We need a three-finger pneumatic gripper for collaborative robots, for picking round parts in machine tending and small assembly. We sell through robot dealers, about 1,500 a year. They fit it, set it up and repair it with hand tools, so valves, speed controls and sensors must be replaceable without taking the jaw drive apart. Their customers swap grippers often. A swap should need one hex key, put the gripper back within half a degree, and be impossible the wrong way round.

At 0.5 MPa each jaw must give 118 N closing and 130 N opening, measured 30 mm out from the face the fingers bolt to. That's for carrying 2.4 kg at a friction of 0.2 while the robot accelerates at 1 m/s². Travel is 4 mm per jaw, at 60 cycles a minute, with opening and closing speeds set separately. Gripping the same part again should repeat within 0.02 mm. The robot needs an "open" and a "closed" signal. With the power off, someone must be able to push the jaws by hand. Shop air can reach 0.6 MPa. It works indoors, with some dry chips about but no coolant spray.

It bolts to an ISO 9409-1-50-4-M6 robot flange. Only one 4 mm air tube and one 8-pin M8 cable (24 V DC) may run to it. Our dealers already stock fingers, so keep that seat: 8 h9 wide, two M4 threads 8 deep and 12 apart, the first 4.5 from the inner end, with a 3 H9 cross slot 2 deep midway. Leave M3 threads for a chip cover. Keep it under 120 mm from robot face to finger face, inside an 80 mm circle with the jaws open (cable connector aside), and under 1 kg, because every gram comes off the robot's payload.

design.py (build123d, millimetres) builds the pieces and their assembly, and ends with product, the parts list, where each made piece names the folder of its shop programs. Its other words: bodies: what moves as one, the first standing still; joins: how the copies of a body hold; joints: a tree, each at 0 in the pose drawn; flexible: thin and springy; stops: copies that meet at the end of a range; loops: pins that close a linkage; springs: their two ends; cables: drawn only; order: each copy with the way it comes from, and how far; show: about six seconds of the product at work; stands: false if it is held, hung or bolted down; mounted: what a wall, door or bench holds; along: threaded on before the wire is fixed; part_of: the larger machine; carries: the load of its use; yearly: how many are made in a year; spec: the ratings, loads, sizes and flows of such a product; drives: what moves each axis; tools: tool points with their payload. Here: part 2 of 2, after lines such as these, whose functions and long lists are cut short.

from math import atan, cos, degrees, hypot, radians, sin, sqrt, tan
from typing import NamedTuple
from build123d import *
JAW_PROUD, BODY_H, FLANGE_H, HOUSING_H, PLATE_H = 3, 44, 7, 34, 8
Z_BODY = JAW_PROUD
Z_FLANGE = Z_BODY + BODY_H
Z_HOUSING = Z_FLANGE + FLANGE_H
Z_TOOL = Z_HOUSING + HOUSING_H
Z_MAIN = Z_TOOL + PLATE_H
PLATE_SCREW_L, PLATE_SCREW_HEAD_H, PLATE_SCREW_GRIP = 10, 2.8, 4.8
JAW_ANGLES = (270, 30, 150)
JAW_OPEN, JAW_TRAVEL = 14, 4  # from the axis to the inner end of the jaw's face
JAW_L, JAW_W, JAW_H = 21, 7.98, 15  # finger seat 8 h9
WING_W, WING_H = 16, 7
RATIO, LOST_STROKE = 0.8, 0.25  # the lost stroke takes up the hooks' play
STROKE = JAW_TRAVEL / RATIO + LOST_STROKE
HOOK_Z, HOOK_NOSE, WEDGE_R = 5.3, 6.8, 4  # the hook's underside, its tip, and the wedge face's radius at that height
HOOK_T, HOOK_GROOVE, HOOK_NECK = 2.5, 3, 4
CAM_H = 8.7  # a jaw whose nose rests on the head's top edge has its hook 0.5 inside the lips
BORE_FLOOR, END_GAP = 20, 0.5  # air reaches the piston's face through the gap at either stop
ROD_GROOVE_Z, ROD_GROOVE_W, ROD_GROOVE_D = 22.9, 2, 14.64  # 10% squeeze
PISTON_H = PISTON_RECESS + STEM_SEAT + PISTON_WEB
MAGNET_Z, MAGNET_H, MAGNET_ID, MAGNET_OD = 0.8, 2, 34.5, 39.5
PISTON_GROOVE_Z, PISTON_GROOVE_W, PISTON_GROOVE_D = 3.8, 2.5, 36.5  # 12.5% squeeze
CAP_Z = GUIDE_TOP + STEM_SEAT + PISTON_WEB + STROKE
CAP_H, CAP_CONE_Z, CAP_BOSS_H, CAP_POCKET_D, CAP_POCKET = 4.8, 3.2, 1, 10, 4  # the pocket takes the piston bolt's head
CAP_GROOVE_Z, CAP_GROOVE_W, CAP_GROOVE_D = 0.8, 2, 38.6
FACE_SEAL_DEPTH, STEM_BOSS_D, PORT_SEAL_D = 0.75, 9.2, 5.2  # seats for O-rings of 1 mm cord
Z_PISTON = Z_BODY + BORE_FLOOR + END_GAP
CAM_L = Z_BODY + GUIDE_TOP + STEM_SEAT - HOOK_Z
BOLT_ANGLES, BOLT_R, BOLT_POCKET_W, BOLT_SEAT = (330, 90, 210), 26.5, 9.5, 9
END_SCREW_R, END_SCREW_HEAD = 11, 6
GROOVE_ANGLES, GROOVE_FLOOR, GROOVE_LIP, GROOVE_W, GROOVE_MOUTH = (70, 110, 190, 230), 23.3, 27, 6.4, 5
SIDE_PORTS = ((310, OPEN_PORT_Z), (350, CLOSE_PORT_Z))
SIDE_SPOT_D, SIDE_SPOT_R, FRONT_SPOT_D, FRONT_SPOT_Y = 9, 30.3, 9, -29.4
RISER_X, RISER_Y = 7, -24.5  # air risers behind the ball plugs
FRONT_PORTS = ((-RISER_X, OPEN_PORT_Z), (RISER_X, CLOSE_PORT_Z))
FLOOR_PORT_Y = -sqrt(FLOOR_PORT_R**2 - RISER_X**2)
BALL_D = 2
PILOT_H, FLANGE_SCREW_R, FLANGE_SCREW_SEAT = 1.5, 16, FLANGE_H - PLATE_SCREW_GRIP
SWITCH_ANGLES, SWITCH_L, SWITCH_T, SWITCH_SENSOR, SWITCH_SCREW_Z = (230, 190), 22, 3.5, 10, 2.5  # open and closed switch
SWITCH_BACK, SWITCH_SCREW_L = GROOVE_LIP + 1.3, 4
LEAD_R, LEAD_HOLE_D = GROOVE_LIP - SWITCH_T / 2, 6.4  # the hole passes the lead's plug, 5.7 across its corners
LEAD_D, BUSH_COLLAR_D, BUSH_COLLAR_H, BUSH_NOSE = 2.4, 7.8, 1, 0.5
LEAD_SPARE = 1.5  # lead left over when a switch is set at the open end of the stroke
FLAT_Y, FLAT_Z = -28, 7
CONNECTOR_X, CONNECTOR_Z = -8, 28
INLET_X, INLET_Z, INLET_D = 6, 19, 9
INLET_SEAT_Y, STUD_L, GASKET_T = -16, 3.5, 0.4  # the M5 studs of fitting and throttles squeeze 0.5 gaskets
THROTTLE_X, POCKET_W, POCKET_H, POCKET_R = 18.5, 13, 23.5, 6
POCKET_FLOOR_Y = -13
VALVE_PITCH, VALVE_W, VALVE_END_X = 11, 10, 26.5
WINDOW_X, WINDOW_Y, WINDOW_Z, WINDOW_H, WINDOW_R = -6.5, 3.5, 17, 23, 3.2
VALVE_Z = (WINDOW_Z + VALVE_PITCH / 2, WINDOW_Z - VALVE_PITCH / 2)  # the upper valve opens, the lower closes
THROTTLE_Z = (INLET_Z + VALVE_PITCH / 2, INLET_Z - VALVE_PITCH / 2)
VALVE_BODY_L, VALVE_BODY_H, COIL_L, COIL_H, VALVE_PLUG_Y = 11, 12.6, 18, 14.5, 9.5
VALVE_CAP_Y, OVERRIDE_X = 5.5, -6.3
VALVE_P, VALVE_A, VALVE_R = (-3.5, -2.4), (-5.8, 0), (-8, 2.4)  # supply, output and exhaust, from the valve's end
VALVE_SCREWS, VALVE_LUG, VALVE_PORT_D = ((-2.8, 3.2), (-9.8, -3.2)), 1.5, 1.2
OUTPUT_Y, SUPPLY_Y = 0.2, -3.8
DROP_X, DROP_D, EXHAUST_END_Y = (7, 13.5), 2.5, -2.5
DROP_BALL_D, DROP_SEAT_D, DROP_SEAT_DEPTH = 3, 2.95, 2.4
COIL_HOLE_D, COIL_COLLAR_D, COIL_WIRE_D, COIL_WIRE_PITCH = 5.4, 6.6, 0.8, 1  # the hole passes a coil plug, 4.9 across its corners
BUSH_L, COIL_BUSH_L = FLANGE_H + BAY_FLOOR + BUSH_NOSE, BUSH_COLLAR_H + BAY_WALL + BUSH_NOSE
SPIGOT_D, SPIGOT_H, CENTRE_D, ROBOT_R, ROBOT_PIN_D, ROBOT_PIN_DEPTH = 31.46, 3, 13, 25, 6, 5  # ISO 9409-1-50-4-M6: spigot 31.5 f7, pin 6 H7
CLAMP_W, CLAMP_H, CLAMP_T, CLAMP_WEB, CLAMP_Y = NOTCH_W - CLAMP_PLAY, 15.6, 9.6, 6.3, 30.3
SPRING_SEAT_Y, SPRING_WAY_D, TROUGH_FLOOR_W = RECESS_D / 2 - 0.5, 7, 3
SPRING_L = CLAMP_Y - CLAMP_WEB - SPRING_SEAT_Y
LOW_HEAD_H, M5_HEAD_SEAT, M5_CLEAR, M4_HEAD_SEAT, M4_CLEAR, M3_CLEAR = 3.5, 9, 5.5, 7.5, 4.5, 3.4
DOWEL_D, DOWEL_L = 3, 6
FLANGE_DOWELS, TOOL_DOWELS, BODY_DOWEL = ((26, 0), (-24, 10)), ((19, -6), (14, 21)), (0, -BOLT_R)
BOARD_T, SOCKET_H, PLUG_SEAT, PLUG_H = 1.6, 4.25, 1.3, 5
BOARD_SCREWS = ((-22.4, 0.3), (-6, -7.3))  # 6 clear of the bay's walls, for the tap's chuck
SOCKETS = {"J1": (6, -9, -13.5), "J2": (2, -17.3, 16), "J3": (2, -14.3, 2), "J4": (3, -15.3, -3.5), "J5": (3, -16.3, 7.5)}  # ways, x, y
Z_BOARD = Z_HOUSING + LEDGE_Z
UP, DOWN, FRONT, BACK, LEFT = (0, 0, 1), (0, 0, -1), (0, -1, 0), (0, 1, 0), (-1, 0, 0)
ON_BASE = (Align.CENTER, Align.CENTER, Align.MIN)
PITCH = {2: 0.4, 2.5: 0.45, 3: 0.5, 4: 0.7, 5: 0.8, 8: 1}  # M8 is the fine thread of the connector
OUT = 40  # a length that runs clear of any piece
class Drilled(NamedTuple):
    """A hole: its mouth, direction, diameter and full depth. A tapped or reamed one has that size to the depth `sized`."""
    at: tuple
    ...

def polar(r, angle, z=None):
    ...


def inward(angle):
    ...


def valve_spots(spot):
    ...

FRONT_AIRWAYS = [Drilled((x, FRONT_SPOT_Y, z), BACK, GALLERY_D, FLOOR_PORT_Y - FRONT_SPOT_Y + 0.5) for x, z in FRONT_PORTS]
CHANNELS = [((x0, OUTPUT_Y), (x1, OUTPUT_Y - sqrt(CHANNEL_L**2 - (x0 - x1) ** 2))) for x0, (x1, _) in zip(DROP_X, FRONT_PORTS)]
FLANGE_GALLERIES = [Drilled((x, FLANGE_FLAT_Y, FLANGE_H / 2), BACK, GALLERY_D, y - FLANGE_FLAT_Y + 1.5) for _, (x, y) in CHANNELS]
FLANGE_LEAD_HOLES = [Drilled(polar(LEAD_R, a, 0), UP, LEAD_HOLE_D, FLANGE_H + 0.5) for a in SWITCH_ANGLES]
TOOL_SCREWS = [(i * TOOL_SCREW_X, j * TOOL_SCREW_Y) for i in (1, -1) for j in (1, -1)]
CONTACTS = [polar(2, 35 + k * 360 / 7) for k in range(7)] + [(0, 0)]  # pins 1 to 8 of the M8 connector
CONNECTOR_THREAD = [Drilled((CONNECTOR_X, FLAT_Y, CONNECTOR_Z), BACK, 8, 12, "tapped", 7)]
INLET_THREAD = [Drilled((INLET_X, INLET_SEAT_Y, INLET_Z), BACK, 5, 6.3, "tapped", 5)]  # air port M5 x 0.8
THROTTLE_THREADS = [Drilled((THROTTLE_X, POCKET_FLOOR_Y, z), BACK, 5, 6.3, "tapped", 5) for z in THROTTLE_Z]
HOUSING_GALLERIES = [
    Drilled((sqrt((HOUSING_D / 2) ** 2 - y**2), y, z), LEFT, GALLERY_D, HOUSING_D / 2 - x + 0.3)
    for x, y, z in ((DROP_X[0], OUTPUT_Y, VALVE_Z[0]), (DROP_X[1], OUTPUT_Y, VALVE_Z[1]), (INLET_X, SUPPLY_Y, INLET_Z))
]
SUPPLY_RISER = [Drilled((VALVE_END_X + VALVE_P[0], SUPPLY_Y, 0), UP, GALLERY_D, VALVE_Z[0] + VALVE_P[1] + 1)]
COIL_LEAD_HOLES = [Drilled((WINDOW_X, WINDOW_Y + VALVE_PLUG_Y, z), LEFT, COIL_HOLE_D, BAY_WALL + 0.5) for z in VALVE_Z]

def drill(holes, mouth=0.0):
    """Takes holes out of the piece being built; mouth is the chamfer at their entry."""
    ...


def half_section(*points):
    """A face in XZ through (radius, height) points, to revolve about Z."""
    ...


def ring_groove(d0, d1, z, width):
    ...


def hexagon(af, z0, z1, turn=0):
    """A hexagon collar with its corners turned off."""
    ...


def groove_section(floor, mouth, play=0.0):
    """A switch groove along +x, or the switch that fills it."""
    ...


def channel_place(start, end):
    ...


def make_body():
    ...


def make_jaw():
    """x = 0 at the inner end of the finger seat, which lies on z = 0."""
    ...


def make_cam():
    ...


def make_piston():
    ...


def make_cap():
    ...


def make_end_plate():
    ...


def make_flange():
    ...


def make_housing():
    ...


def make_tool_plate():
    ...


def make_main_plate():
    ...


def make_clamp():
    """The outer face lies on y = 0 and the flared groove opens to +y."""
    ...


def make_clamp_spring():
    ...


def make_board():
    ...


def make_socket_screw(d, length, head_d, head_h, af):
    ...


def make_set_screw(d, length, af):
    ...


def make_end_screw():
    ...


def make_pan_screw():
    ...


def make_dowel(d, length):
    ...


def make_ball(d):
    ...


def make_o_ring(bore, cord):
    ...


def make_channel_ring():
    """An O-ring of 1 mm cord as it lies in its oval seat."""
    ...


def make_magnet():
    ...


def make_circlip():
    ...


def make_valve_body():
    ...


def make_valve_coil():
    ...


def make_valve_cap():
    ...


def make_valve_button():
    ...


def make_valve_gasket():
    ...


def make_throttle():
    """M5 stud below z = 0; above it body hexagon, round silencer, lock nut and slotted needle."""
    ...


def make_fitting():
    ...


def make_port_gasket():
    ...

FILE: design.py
def make_release_collar():
    with BuildPart() as collar:
        revolve(half_section((2.05, 10), (2.7, 10), (3.1, 11), (2.8, 11), (2.8, 14.3), (3.85, 14.3), (3.85, 15.8), (2.05, 15.8)))
        fillet(collar.edges().filter_by(GeomType.CIRCLE).group_by(Axis.Z)[-1], 0.3)
    return collar.part


def make_connector_shell():
    """Male M8 x 1 to IEC 61076-2-104."""
    with BuildPart() as shell:
        revolve(half_section((0, -5), (4, -5), (4, 6.4), (3.5, 6.9), (3.5, 8.8), (3.3, 9), (0, 9)))
        add(hexagon(10, 0, 2.2))
        Hole(2.9)
        with Locations(polar(2.9, 10, 3)):
            Cylinder(0.4, 6, align=ON_BASE)
    return shell.part


def make_connector_insert():
    with BuildPart() as insert:
        revolve(half_section((0, -5), (2.9, -5), (2.9, 8.8), (2.7, 8.8), (2.7, 3), (0, 3)))
        with Locations(polar(2.9, 10, 3)):
            Cylinder(0.45, 6, align=ON_BASE, mode=Mode.SUBTRACT)
        with Locations(*CONTACTS):
            Hole(0.3)
    return insert.part


def make_contact():
    with BuildPart() as contact:
        revolve(half_section((0, -6), (0.3, -6), (0.3, 8.2), (0.15, 8.5), (0, 8.5)))
    return contact.part


def make_switch():
    """Lies along +x from the gripper's axis; its set screw lifts it against the groove's lips."""
    with BuildPart() as switch:
        with BuildSketch():
            Polygon(*groove_section(GROOVE_LIP - SWITCH_T, SWITCH_BACK, 0.1), align=None)
        extrude(amount=SWITCH_L)
        drill([Drilled((0, 0, SWITCH_SCREW_Z), (1, 0, 0), 2.5, OUT)])
    return switch.part


def grommet_blank(hole_d, collar_d, length):
    shank = hole_d / 2 + 0.05
    revolve(half_section((0, 0), (collar_d / 2, 0), (collar_d / 2, BUSH_COLLAR_H), (shank, BUSH_COLLAR_H), (shank, length - BUSH_NOSE), (shank - BUSH_NOSE, length), (0, length)))


def make_grommet():
    """Only a lip in its collar touches the lead, which slides through it when the switch is set."""
    with BuildPart() as grommet:
        grommet_blank(LEAD_HOLE_D, BUSH_COLLAR_D, BUSH_L)
        Hole(LEAD_D / 2 - 0.05)
        ring_groove(0, LEAD_D + 1, BUSH_COLLAR_H, BUSH_L)
    return grommet.part


def make_coil_grommet():
    with BuildPart() as grommet:
        grommet_blank(COIL_HOLE_D, COIL_COLLAR_D, COIL_BUSH_L)
        with GridLocations(COIL_WIRE_PITCH, 0, 2, 1):
            Hole(COIL_WIRE_D / 2 - 0.02)
    return grommet.part


def make_socket(ways):
    with BuildPart() as socket:
        Box(ways + 2, 2.9, SOCKET_H, align=ON_BASE)
        with Locations((0, 0, PLUG_SEAT)):
            Box(ways + 1, 2, SOCKET_H, align=ON_BASE, mode=Mode.SUBTRACT)
        with Locations((0, 1, PLUG_SEAT)):  # key
            Box(0.6, 0.6, SOCKET_H - PLUG_SEAT, align=ON_BASE)
    return socket.part


def make_plug(ways):
    with BuildPart() as plug:
        Box(ways + 1, 2, PLUG_H, align=ON_BASE)
        with Locations((0, 1, 0)):  # keyway
            Box(0.7, 0.7, PLUG_H, align=ON_BASE, mode=Mode.SUBTRACT)
        with Locations((0, 0, PLUG_H - 1)):
            Box(ways + 2, 2.8, 1, align=ON_BASE)
    return plug.part


def facing(at, way, z=0.0, turn=0):
    """A place at a point of the piece whose underside is at z, with its own z along way."""
    across = (1, 0, 0) if way[2] else (-way[1], way[0], 0)
    return Pos(0, 0, z) * Plane(at, x_dir=across, z_dir=way).location * Rot(0, 0, turn)


def balls_in(holes, z):
    return [Pos(0, 0, z) * Pos(Vector(hole.at) + Vector(hole.along) * BALL_D / 2) for hole in holes]


Z_SOCKET = Z_BOARD + BOARD_T
Z_MAGNET = Z_PISTON + MAGNET_Z + MAGNET_H / 2
SWITCH_Z = (Z_MAGNET - SWITCH_SENSOR, Z_MAGNET + STROKE - SWITCH_SENSOR)
VALVE_PLUG_X = SOCKET_H - PLUG_SEAT - VALVE_BODY_L - COIL_L
COIL_GROMMET_X = WINDOW_X + BUSH_COLLAR_H

if __name__ == "__main__":
    jaw, clamp, ball, dowel = make_jaw(), make_clamp(), make_ball(BALL_D), make_dowel(DOWEL_D, DOWEL_L)
    body_bolt, clamp_bolt, plate_screw = make_socket_screw(5, 45, 8.5, 5, 4), make_socket_screw(5, 20, 8.5, LOW_HEAD_H, 3), make_socket_screw(4, PLATE_SCREW_L, 7, PLATE_SCREW_HEAD_H, 2.5)
    end_screw, pan_screw, port_plug, switch_screw = make_end_screw(), make_pan_screw(), make_set_screw(5, 5, 2.5), make_set_screw(2.5, SWITCH_SCREW_L, 1.3)
    port_ring, channel_ring, throttle, switch, contact = make_o_ring(3, 1), make_channel_ring(), make_throttle(), make_switch(), make_contact()
    valve_body, valve_coil, valve_cap, valve_button, valve_gasket = make_valve_body(), make_valve_coil(), make_valve_cap(), make_valve_button(), make_valve_gasket()
    socket_2, socket_3, plug_2, plug_3, port_gasket = make_socket(2), make_socket(3), make_plug(2), make_plug(3), make_port_gasket()
    grommet, coil_grommet, clamp_spring = make_grommet(), make_coil_grommet(), make_clamp_spring()
    valves = [Pos(VALVE_END_X, WINDOW_Y, Z_HOUSING + z) for z in VALVE_Z]
    switches = [Pos(0, 0, z) * Rot(0, 0, a) for a, z in zip(SWITCH_ANGLES, SWITCH_Z)]
    sockets = {name: Pos(x, y, Z_SOCKET) for name, (_, x, y) in SOCKETS.items()}
    plugs = {name: place * Pos(0, 0, PLUG_SEAT) for name, place in sockets.items()}
    connector = facing(CONNECTOR_THREAD[0].at, FRONT, Z_HOUSING)
    inlet = facing(INLET_THREAD[0].at, FRONT, Z_HOUSING)

    assembly = Compound(children=[
        Pos(0, 0, Z_MAIN) * make_main_plate(),  # Main plate-1
        Pos(-ROBOT_R, 0, Z_MAIN + PLATE_H - ROBOT_PIN_DEPTH) * make_dowel(ROBOT_PIN_D, 10),  # Robot dowel-1
        *[Rot(0, 0, a) * Pos(0, -CLAMP_Y, Z_MAIN) * clamp for a in (0, 180)],  # Clamp
        *[Rot(0, 0, a) * facing((0, LOW_HEAD_H - CLAMP_Y, 0), FRONT, Z_MAIN) * clamp_bolt for a in (0, 180)],  # Clamp bolt
        *[Rot(0, 0, a) * facing((0, -SPRING_SEAT_Y, 0), FRONT, Z_MAIN) * clamp_spring for a in (0, 180)],  # Clamp spring
        Pos(0, 0, Z_TOOL) * make_tool_plate(),  # Tool plate-1
        *[Pos(x, y, Z_TOOL + PLATE_SCREW_GRIP) * plate_screw for x, y in TOOL_SCREWS],  # Plate screw
        *[facing(polar(FLANGE_SCREW_R, a, FLANGE_SCREW_SEAT), DOWN, Z_FLANGE) * plate_screw for a in JAW_ANGLES],  # Plate screw
        *[Pos(x, y, Z_TOOL - DOWEL_L / 2) * dowel for x, y in TOOL_DOWELS],  # Dowel
        *[Pos(x, y, Z_HOUSING - DOWEL_L / 2) * dowel for x, y in FLANGE_DOWELS],  # Dowel
        Pos(*BODY_DOWEL, Z_FLANGE - DOWEL_L / 2) * dowel,  # Dowel-5
        Pos(0, 0, Z_HOUSING) * make_housing(),  # Valve housing-1
        *[place * ball for place in balls_in(HOUSING_GALLERIES + SUPPLY_RISER, Z_HOUSING)],  # Ball plug
        *[place * ball for place in balls_in(FLANGE_GALLERIES, Z_FLANGE)],  # Ball plug
        *[place * ball for place in balls_in(FRONT_AIRWAYS, Z_BODY)],  # Ball plug
        Pos(DROP_X[0], OUTPUT_Y, Z_TOOL - DROP_BALL_D / 2) * make_ball(DROP_BALL_D),  # Large ball plug-1
        *[place * valve_body for place in valves],  # Valve body
        *[place * valve_coil for place in valves],  # Valve coil
        *[place * facing((0, VALVE_CAP_Y, 0), (1, 0, 0)) * valve_cap for place in valves],  # Valve cap
        *[place * Pos(OVERRIDE_X, VALVE_BODY_H, 0) * valve_button for place in valves],  # Valve override
        *[place * valve_gasket for place in valves],  # Valve gasket
        *[place * facing((x, VALVE_LUG, z), BACK) * pan_screw for place in valves for x, z in VALVE_SCREWS],  # Pan screw
        *[Pos(x, y, Z_SOCKET) * pan_screw for x, y in BOARD_SCREWS],  # Pan screw
        *[facing(hole.at, FRONT, Z_HOUSING) * throttle for hole in THROTTLE_THREADS],  # Throttle
        *[facing(hole.at, FRONT, Z_HOUSING) * port_gasket for hole in INLET_THREAD + THROTTLE_THREADS],  # Port gasket
        inlet * make_fitting(),  # Air fitting-1
        inlet * make_release_collar(),  # Release collar-1
        connector * make_connector_shell(),  # Connector shell-1
        connector * make_connector_insert(),  # Connector insert-1
        *[connector * Pos(*xy) * contact for xy in CONTACTS],  # Connector pin
        Pos(0, 0, Z_BOARD) * make_board(),  # Board-1
        sockets["J1"] * make_socket(6),  # Supply socket-1
        plugs["J1"] * make_plug(6),  # Supply plug-1
        *[sockets[name] * socket_2 for name in ("J2", "J3")],  # Coil socket
        *[plugs[name] * plug_2 for name in ("J2", "J3")],  # Coil plug
        *[place * facing((VALVE_PLUG_X, VALVE_PLUG_Y, 0), LEFT) * plug_2 for place in valves],  # Coil plug
        *[facing((COIL_GROMMET_X, *hole.at[1:]), LEFT, Z_HOUSING) * coil_grommet for hole in COIL_LEAD_HOLES],  # Coil grommet
        *[sockets[name] * socket_3 for name in ("J4", "J5")],  # Signal socket
        *[plugs[name] * plug_3 for name in ("J4", "J5")],  # Signal plug
        Pos(0, 0, Z_FLANGE) * make_flange(),  # Adapter flange-1
        *[Pos(0, 0, Z_HOUSING - FACE_SEAL_DEPTH / 2) * channel_place(*ends) * channel_ring for ends in CHANNELS],  # Channel O-ring
        *[Pos(x, RISER_Y, Z_FLANGE + FACE_SEAL_DEPTH / 2) * port_ring for x, _ in FRONT_PORTS],  # Port O-ring
        *[facing(hole.at, UP, Z_FLANGE) * grommet for hole in FLANGE_LEAD_HOLES],  # Grommet
        Pos(0, 0, Z_BODY) * make_body(),  # Body-1
        *[facing(polar(BOLT_R, a, BOLT_SEAT), DOWN, Z_BODY, 30) * body_bolt for a in BOLT_ANGLES],  # Body bolt
        *[facing(polar(SIDE_SPOT_R, a, z), polar(1, a, 0), Z_BODY, 30) * port_plug for a, z in SIDE_PORTS],  # Port plug
        *[place * switch for place in switches],  # Position switch
        *[place * facing((GROOVE_FLOOR + SWITCH_SCREW_L, 0, SWITCH_SCREW_Z), (1, 0, 0)) * switch_screw for place in switches],  # Set screw
        Pos(0, 0, Z_BODY + CAP_Z + CAP_H) * make_circlip(),  # Circlip-1
        Pos(0, 0, Z_BODY + CAP_Z) * make_cap(),  # Cylinder cap-1
        Pos(0, 0, Z_BODY + CAP_Z + CAP_GROOVE_Z + CAP_GROOVE_W / 2) * make_o_ring(38.5, 1.5),  # Cap O-ring-1
        Pos(0, 0, Z_BODY + ROD_GROOVE_Z + ROD_GROOVE_W / 2) * make_o_ring(11.8, 1.5),  # Rod seal-1
        Pos(0, 0, Z_PISTON) * make_piston(),  # Piston-1
        Pos(0, 0, Z_PISTON + PISTON_GROOVE_Z + PISTON_GROOVE_W / 2) * make_o_ring(36, 2),  # Piston seal-1
        Pos(0, 0, Z_PISTON + MAGNET_Z) * make_magnet(),  # Magnet-1
        Pos(0, 0, Z_PISTON + PISTON_H) * make_socket_screw(5, 12, 8.5, LOW_HEAD_H, 3),  # Piston bolt-1
        Pos(0, 0, HOOK_Z + CAM_L - FACE_SEAL_DEPTH / 2) * make_o_ring(9, 1),  # Stem O-ring-1
        Pos(0, 0, HOOK_Z) * make_cam(),  # Wedge cam-1
        *[Rot(0, 0, a) * Pos(JAW_OPEN, 0, 0) * jaw for a in JAW_ANGLES],  # Jaw
        Pos(0, 0, Z_BODY) * make_end_plate(),  # End plate-1
        *[facing(polar(END_SCREW_R, a, 0), DOWN, Z_BODY, a) * end_screw for a in BOLT_ANGLES],  # End plate screw
    ])


def copies(name, *numbers):
    return [f"{name}-{n}" for n in numbers]


def male(d, start, end):
    return [{"male": True, "d": d, "pitch": PITCH[d], "from": [0, 0, start], "to": [0, 0, end]}]


def put(names, way=None, travel=20, **more):
    return {"put": names, **({"from": way, "travel": travel} if way else {}), **more}


def cable(d, colour, *points):
    return {"d": d, "finish": f"{colour} plastic", "through": [["frame", at, way] for at, way in points]}


Z_PLUG_TOP = Z_SOCKET + PLUG_SEAT + PLUG_H


def arch(start, end, z, most=8.5):
    """A lead that rises at start, turns over above z, and drops into the plug at end."""
    span = hypot(end[0] - start[0], end[1] - start[1])
    way = ((end[0] - start[0]) / span, (end[1] - start[1]) / span, 0)
    bend = min(span / 2, most)
    crown = [((start[0] + way[0] * s, start[1] + way[1] * s, z + bend), way) for s in sorted({bend, span - bend})]
    return [((*start, z), UP), *crown, ((*end, z), DOWN)] + [((*end, Z_PLUG_TOP), DOWN)] * (z > Z_PLUG_TOP)


def supply_wire(k, colour):
    (u, v), (_, x, y) = CONTACTS[k + 2], SOCKETS["J1"]
    return cable(0.7, colour, ((CONNECTOR_X + u, FLAT_Y + 6, Z_HOUSING + CONNECTOR_Z + v), BACK), ((x + k - 2.5, y, Z_PLUG_TOP), DOWN))


def coil_wire(z, socket, side, colour):
    """From the coil's plug straight through the grommet, then up and over to the board."""
    y, z, bend = WINDOW_Y + VALVE_PLUG_Y + side, Z_HOUSING + z, 2.5 if z == VALVE_Z[0] else 3.9
    x, (_, to_x, to_y) = COIL_GROMMET_X - COIL_BUSH_L - bend, SOCKETS[socket]
    straight = [((VALVE_END_X + VALVE_PLUG_X - PLUG_H, y, z), LEFT), ((x + bend, y, z), LEFT)]
    rise = [((x, y, z + bend), UP)] * (z + bend < Z_PLUG_TOP)
    return cable(COIL_WIRE_D, colour, *straight, *rise, *arch((x, y), (to_x + side, to_y), max(z + bend, Z_PLUG_TOP)))


def switch_lead(angle, z, socket):
    """Its loop in the bay gives and takes enough lead to set the switch anywhere in the stroke."""
    xy, slack = polar(LEAD_R, angle), z - SWITCH_Z[0] + LEAD_SPARE
    return cable(LEAD_D, "dark grey", ((*xy, z + SWITCH_L), UP), *arch(xy, SOCKETS[socket][1:], Z_PLUG_TOP + slack / 2))


def plug_way(socket, angle, *turns):
    """A switch plug's moves out of its socket, round the turns in the bay, and down through its lead hole."""
    start, hole, high, low = SOCKETS[socket][1:], polar(LEAD_R, angle), Z_PLUG_TOP + 1, Z_BOARD + 1
    stops = [(*start, Z_SOCKET + PLUG_SEAT), (*start, high), *[(*xy, high) for xy in turns or [hole]]]
    stops += [(*turns[-1], low), (*hole, low)] if turns else []
    stops += [(*hole, Z_FLANGE - 2 * PLUG_H)]
    return [[b - a for a, b in zip(here, there)] for here, there in zip(stops, stops[1:])]


def valve_mouths(spot):
    return [(x, y - 0.5, Z_HOUSING + z) for x, y, z in valve_spots(spot)]


def air(start, end):
    return {"of": "air", "bar": 6, "in": start, "out": end, "bore": 1}


ALUMINIUM, STEEL, CASE_STEEL, STAINLESS = "aluminium 6061-T6", "steel C45", "case-hardening steel 16MnCr5", "stainless steel 304"
VALVE = "3-port solenoid valve, 10 mm, normally closed, 24 V DC 0.4 W, with varistor and push override"
CONNECTOR = "M8 panel connector, male, 8 pins, 30 V 1.5 A"
FITTING = "push-in fitting, tube 4, M5"
CLOSE_FORCE, PEAK_FORCE = 572, 754  # N at the piston: closing at 0.5 MPa, opening at 0.6 MPa
GRIP_DISTANCE = 30  # from the jaw face to where the user's fingertips grip
JAWS = list(enumerate(JAW_ANGLES, 1))

product = {
    "name": "Three-jaw air gripper for collaborative robots",
    "yearly": 1500,
    "pieces": {
        "Main plate": {"folder": "main_plate", "material": ALUMINIUM, "finish": "aluminium"},
        "Tool plate": {"folder": "tool_plate", "material": ALUMINIUM, "finish": "aluminium"},
        "Clamp": {"folder": "clamp", "material": STEEL, "finish": "nickel"},
        "Clamp spring": {"folder": "clamp_spring", "material": STAINLESS, "finish": "stainless steel"},
        "Valve housing": {"folder": "valve_housing", "material": ALUMINIUM, "finish": "aluminium"},
        "Adapter flange": {"folder": "adapter_flange", "material": ALUMINIUM, "finish": "aluminium"},
        "Body": {"folder": "body", "material": ALUMINIUM, "finish": "anodised aluminium"},
        "Cylinder cap": {"folder": "cylinder_cap", "material": ALUMINIUM, "finish": "aluminium"},
        "Piston": {"folder": "piston", "material": ALUMINIUM, "finish": "aluminium"},
        "Wedge cam": {"folder": "wedge_cam", "material": CASE_STEEL, "finish": "steel"},
        "Jaw": {"folder": "jaw", "material": CASE_STEEL, "finish": "blackened steel"},
        "End plate": {"folder": "end_plate", "material": STAINLESS, "finish": "stainless steel"},
        "Board": {"folder": "board", "material": "FR4", "finish": "green plastic"},
        "Robot dowel": {"bought": "ISO2338 6x10"},
        "Dowel": {"bought": "ISO2338 3x6"},
        "Clamp bolt": {"bought": "low-head socket screw DIN 7984 M5x20", "material": "steel", "finish": "zinc steel", "threads": male(5, 0, -20)},
        "Plate screw": {"bought": "low-head socket screw DIN 7984 M4x10", "material": "steel", "finish": "zinc steel", "threads": male(4, 0, -PLATE_SCREW_L)},
        "Body bolt": {"bought": "ISO4762 M5x45", "finish": "zinc steel"},
        "Piston bolt": {"bought": "low-head socket screw DIN 7984 M5x12, with threadlocker patch", "material": STAINLESS, "finish": "stainless steel", "threads": male(5, 0, -12)},
        "Pan screw": {"bought": "ISO7045 M2x5"},
        "Port plug": {"bought": "headless socket plug M5x5 for air ports, precoated with locking thread sealant", "material": "steel", "finish": "zinc steel", "threads": male(5, 0, -5)},
        "Set screw": {"bought": "ISO4026 M2.5x4"},
        "End plate screw": {"bought": "countersunk cross-head screw JIS B 1111 M3x8", "material": "steel", "finish": "zinc steel", "threads": male(3, -1.5, -8)},
        "Ball plug": {"bought": "BALL 2"},
        "Large ball plug": {"bought": "BALL 3"},
        "Circlip": {"bought": "internal circlip DIN 472 42x1.75", "material": "spring steel", "finish": "blackened steel", "flexible": True},
        "Cap O-ring": {"bought": "ORING 38.5x1.5", "material": "rubber NBR"},
        "Piston seal": {"bought": "ORING 36x2", "material": "rubber NBR"},
        "Rod seal": {"bought": "ORING 11.8x1.5", "material": "rubber NBR"},
        "Stem O-ring": {"bought": "ORING 9x1", "material": "rubber NBR"},
        "Port O-ring": {"bought": "ORING 3x1", "material": "rubber NBR"},
        "Channel O-ring": {"bought": "oval manifold seal ring 21 x 5, cord 1", "material": "rubber NBR", "finish": "black rubber"},
        "Magnet": {"bought": "split rubber-bonded ring magnet 39.5 x 34.5 x 2", "material": "rubber NBR", "finish": "dark brown plastic", "grams": 2},
        "Valve body": {"bought": VALVE, "material": "PBT-GF30", "finish": "#6b6555 plastic", "grams": 3},
        "Valve coil": {"bought": VALVE, "material": "PBT-GF30", "finish": "#8fa9d0 plastic", "grams": 10},
        "Valve cap": {"bought": VALVE, "material": STAINLESS, "finish": "stainless steel", "grams": 0.3},
        "Valve override": {"bought": VALVE, "material": "acetal (POM)", "finish": "#4f93d1 plastic", "grams": 0.1},
        "Valve gasket": {"bought": "manifold gasket for the 10 mm valve", "material": "rubber NBR", "finish": "black rubber"},
        "Grommet": {"bought": "slit lip grommet for a 2.4 lead and a 6.4 hole", "material": "rubber NBR", "finish": "black rubber"},
        "Coil grommet": {"bought": "slit grommet for two 0.8 wires and a 5.4 hole", "material": "rubber NBR", "finish": "black rubber"},
        "Port gasket": {"bought": "sealing washer for M5 air ports, 5 x 7.8 x 0.5", "material": "rubber NBR", "finish": "black rubber"},  # a steel core limits its squeeze
        "Throttle": {"bought": "exhaust needle throttle with silencer, M5", "material": "brass", "finish": "nickel", "grams": 4, "threads": male(5, 0, -STUD_L)},
        "Air fitting": {"bought": FITTING, "material": "brass", "finish": "nickel", "grams": 3, "threads": male(5, 0, -STUD_L)},
        "Release collar": {"bought": FITTING, "material": "acetal (POM)", "finish": "#e4e4e0 plastic", "grams": 0.2},
        "Connector shell": {"bought": CONNECTOR, "material": "brass", "finish": "nickel", "grams": 3, "threads": male(8, 0, -5)},
        "Connector insert": {"bought": CONNECTOR, "material": "PA6", "finish": "black plastic", "grams": 0.3},
        "Connector pin": {"bought": CONNECTOR, "material": "brass", "finish": "gold", "grams": 0.04},
        "Position switch": {"bought": "solid-state magnetic cylinder switch, PNP, 24 V 40 mA", "material": "PBT-GF30", "finish": "dark grey plastic", "grams": 2,
                            "threads": [{"male": False, "d": 2.5, "pitch": PITCH[2.5], "from": [GROOVE_LIP - SWITCH_T, 0, SWITCH_SCREW_Z], "to": [SWITCH_BACK, 0, SWITCH_SCREW_Z]}]},
        **{f"{use} {half}": {"bought": f"JST SH {ways}-way connector, header and housing, 50 V 1 A", "material": "PA6", "finish": "#ece6d6 plastic", "grams": 0.1}
           for use, ways in (("Supply", 6), ("Coil", 2), ("Signal", 3)) for half in ("socket", "plug")},
    },
    "bodies": {
        "frame": ["Main plate-1"],
        "piston": ["Piston-1", "Piston seal-1", "Magnet-1", "Piston bolt-1", "Stem O-ring-1", "Wedge cam-1"],
        **{f"jaw {n}": [f"Jaw-{n}"] for n, _ in JAWS},
    },
    "joins": [
        ["Robot dowel-1", "Main plate-1", "rests"],  # a push fit, shut in by the robot's flange
        *[[f"Ball plug-{n}", host, "press"] for host, numbers in (("Valve housing-1", (1, 2, 3, 4)), ("Adapter flange-1", (5, 6)), ("Body-1", (7, 8))) for n in numbers],
        ["Large ball plug-1", "Valve housing-1", "press"],
        *[[name, "Body-1", "glue"] for name in copies("Port plug", 1, 2)],  # the sealant cures in the thread, and both seals and locks it
        *[[name, "Board-1", "solder"] for name in ["Supply socket-1", *copies("Coil socket", 1, 2), *copies("Signal socket", 1, 2)]],
        ["Connector insert-1", "Connector shell-1", "press"],  # shell, insert and pins come as one potted unit
        *[[f"Connector pin-{n}", "Connector insert-1", "press"] for n in range(1, 9)],
        *[[f"Coil plug-{n + 2}", f"Valve coil-{n}", "press"] for n in (1, 2)],  # the valves' own latching plugs, which pull out by hand
    ],
    "joints": [
        {"name": "grip", "type": "slide", "on": "frame", "moves": "piston", "at": [0, 0, Z_PISTON], "axis": UP, "range": [0, STROKE]},
        *[{"name": f"jaw {n}", "type": "slide", "on": "frame", "moves": f"jaw {n}", "at": polar(JAW_OPEN + JAW_L / 2, a, JAW_H - WING_H / 2), "axis": inward(a), "range": [0, STROKE * RATIO]} for n, a in JAWS],
    ],
    "loops": [{"between": ["piston", f"jaw {n}"], "type": "slot", "at": polar(WEDGE_R + RATIO * CAM_H / 2 + HOOK_T / 2, a, HOOK_Z + CAM_H / 2), "axis": polar(1, a + 90, 0), "along": polar(RATIO, a, 1)} for n, a in JAWS],
    "stops": [{"joint": "grip", "at": 0, "between": ["Piston-1", "Body-1"]}, {"joint": "grip", "at": STROKE, "between": ["Piston-1", "Cylinder cap-1"]}],
    "springs": [{"copy": f"Clamp spring-{n}", "from": ["frame", [0, s * SPRING_SEAT_Y, Z_MAIN]], "to": ["frame", [0, s * (SPRING_SEAT_Y + SPRING_L), Z_MAIN]]} for n, s in ((1, -1), (2, 1))],
    "drives": [{"joint": "grip", "by": ["Body-1", "Piston-1"], "rated": CLOSE_FORCE, "peak": PEAK_FORCE, "speed": 25}],  # a 10 mm valve fills a chamber in about 0.2 s
    "tools": [{"on": "Body-1", "at": [0, 0, -GRIP_DISTANCE], "payload_kg": 2.4}],
    # One rail: 24 V DC from the robot's tool socket on M8 pins 5 (plus) and 8 (0 V); 54 mA for coils and switches, and up to 80 mA of signals.
    # Opening valve, 17 mA: robot output on pin 7, board J1 to J2, two wires. Closing valve, 17 mA: pin 6, J1 to J3, two wires.
    # Open switch, 10 mA: three-core lead to J4, signal on pin 4. Closed switch, 10 mA: three-core lead to J5, signal on pin 3.
    "cables": [
        *[supply_wire(k, colour) for k, colour in enumerate(("green", "yellow", "grey", "pink", "blue", "red"))],
        *[coil_wire(z, socket, side, colour) for z, socket in zip(VALVE_Z, ("J2", "J3")) for side, colour in ((-COIL_WIRE_PITCH / 2, "red"), (COIL_WIRE_PITCH / 2, "black"))],
        *[switch_lead(*lead) for lead in zip(SWITCH_ANGLES, SWITCH_Z, ("J4", "J5"))],
    ],
    "order": [
        {"group": "piston", "steps": [put(["Piston-1"]), put(["Magnet-1"], DOWN), put(["Piston seal-1"], UP)]},
        {"group": "cap", "steps": [put(["Cylinder cap-1"]), put(["Cap O-ring-1"], UP)]},
        {"group": "gripper", "steps": [
            put(["Body-1"]),
            put(copies("Ball plug", 7, 8), FRONT),
            *[put([f"Port plug-{n}"], polar(1, a, 0)) for n, (a, _) in enumerate(SIDE_PORTS, 1)],
            put(["Rod seal-1"], UP, 40),
            # The cam waits 7.5 +/- 1 short of its place, centred by its stem in the guide. One jaw after another is pushed in until its nose stops on the cam's head.
            put(["Wedge cam-1"], DOWN, 30),
            *[put([f"Jaw-{n}"], polar(1, a, 0), 30, aside={"Wedge cam-1": [0, 0, -CAM_H - 0.2]}) for n, a in JAWS],
            put(["Stem O-ring-1"], UP, 30),
            put(["@piston"], UP, 30),
            put(["Piston bolt-1"], UP, 40),
            put(["@cap"], UP),
            put(["Circlip-1"], UP),
            put(["End plate-1"], DOWN),
            put(copies("End plate screw", 1, 2, 3), DOWN),
            put(copies("Position switch", 1, 2), UP, 40),
            *[put([f"Set screw-{n}"], polar(1, a, 0)) for n, a in enumerate(SWITCH_ANGLES, 1)],
            put(["Dowel-5"], UP),
        ]},
        {"group": "board", "steps": [put(["Board-1"]), put(["Supply socket-1", *copies("Coil socket", 1, 2), *copies("Signal socket", 1, 2)], UP)]},
        put(["Valve housing-1"]),
        put(copies("Ball plug", 1, 2, 3), (1, 0, 0)),
        put(["Ball plug-4"], DOWN),
        put(["Large ball plug-1"], UP),
        put(["Connector shell-1", "Connector insert-1", *copies("Connector pin", *range(1, 9))], FRONT),
        put(copies("Port gasket", 1, 2, 3), FRONT),
        put(["Air fitting-1", "Release collar-1"], FRONT),
        put(copies("Throttle", 1, 2), FRONT, 30),
        put(copies("Coil grommet", 1, 2), (1, 0, 0), 40),  # each goes over its lead once the lead's plug is through the wall
        put(copies("Valve gasket", 1, 2), BACK, 40),
        *[{"group": f"valve {n}", "steps": [put([f"Valve {part}-{n}" for part in ("body", "coil", "cap", "override")]), put([f"Coil plug-{n + 2}"], LEFT)]} for n in (1, 2)],
        *[put([f"@valve {n}"], BACK, 40) for n in (1, 2)],
        put(copies("Pan screw", 1, 2, 3, 4), BACK, 40),
        put(["@board"], UP, 30),
        put(copies("Pan screw", 5, 6), UP, 30),
        put(["Supply plug-1", *copies("Coil plug", 1, 2)], UP),
        {"group": "flange", "steps": [put(["Adapter flange-1"]), put(copies("Ball plug", 5, 6), FRONT), put(copies("Dowel", 3, 4), UP), put(copies("Channel O-ring", 1, 2), UP)]},
        put(["@flange"], DOWN),
        put(copies("Plate screw", 5, 6, 7), DOWN),
        # The switch leads go up through flange and housing, plug first, as the gripper is offered up; their slit grommets follow
        put(["Signal plug-1"], path=plug_way("J4", SWITCH_ANGLES[0])),
        put(["Signal plug-2"], path=plug_way("J5", SWITCH_ANGLES[1], (-18, 0), (-24, -3.4))),
        put(copies("Grommet", 1, 2), DOWN),
        put(copies("Port O-ring", 1, 2), DOWN),
        put(["@gripper"], DOWN),
        put(copies("Body bolt", 1, 2, 3), DOWN, 60),
        put(copies("Dowel", 1, 2), UP),
        put(["Tool plate-1"], UP),

        put(copies("Plate screw", 1, 2, 3, 4), UP),
        put(["Main plate-1"], UP),  # in use it is bolted to the robot first, and the gripper is offered up to it
        put(["Robot dowel-1"], UP),
        *[put([f"{name}-{n}"], way, 30) for n, way in ((1, FRONT), (2, BACK)) for name in ("Clamp spring", "Clamp", "Clamp bolt")],
    ],
    "show": [{"move": {"grip": to}, "seconds": seconds} for to, seconds in ((STROKE, 1.5), (0, 1.5), (STROKE, 1), (0, 1), (STROKE, 0.5), (0, 0.5))],
    "carries": [{"on": copies("Jaw", 1, 2, 3), "newtons": 24}],
    "stands": False,
    "mounted": ["Main plate-1"],
    "part_of": "collaborative robot arm",
    "spec": {
        "grams": 776,
        "volts": 24,
        "watts": 1.3,
        "mates": [["Main plate-1", "PCD 50"], ["Jaw-1", "M4"], ["Body-1", "M3"]],
        "work": [{"drive": "grip", "by": "fluid", "out": "jaw 1", "travel": JAW_TRAVEL, "newtons": 118, "rated": CLOSE_FORCE}],
        "flows": [
            *[air((INLET_X, FLAT_Y, Z_HOUSING + INLET_Z), port) for port in valve_mouths(VALVE_P)],
            *[air(port, chamber) for port, chamber in zip(valve_mouths(VALVE_A), ((15, 0, Z_PISTON + PISTON_H + STROKE / 2), (RISER_X, FLOOR_PORT_Y, Z_BODY + BORE_FLOOR - 0.5)))],
            *[air(port, (THROTTLE_X, POCKET_FLOOR_Y, Z_HOUSING + z)) for port, z in zip(valve_mouths(VALVE_R), THROTTLE_Z)],
        ],
        "loads": [{"in": "Body-1", "bar": 6}, {"on": "Jaw-1", "newtons": 165, "way": BACK, "at": [0, -JAW_OPEN - JAW_L / 2, -GRIP_DISTANCE]}],  # opening at 0.6 MPa
    },
}
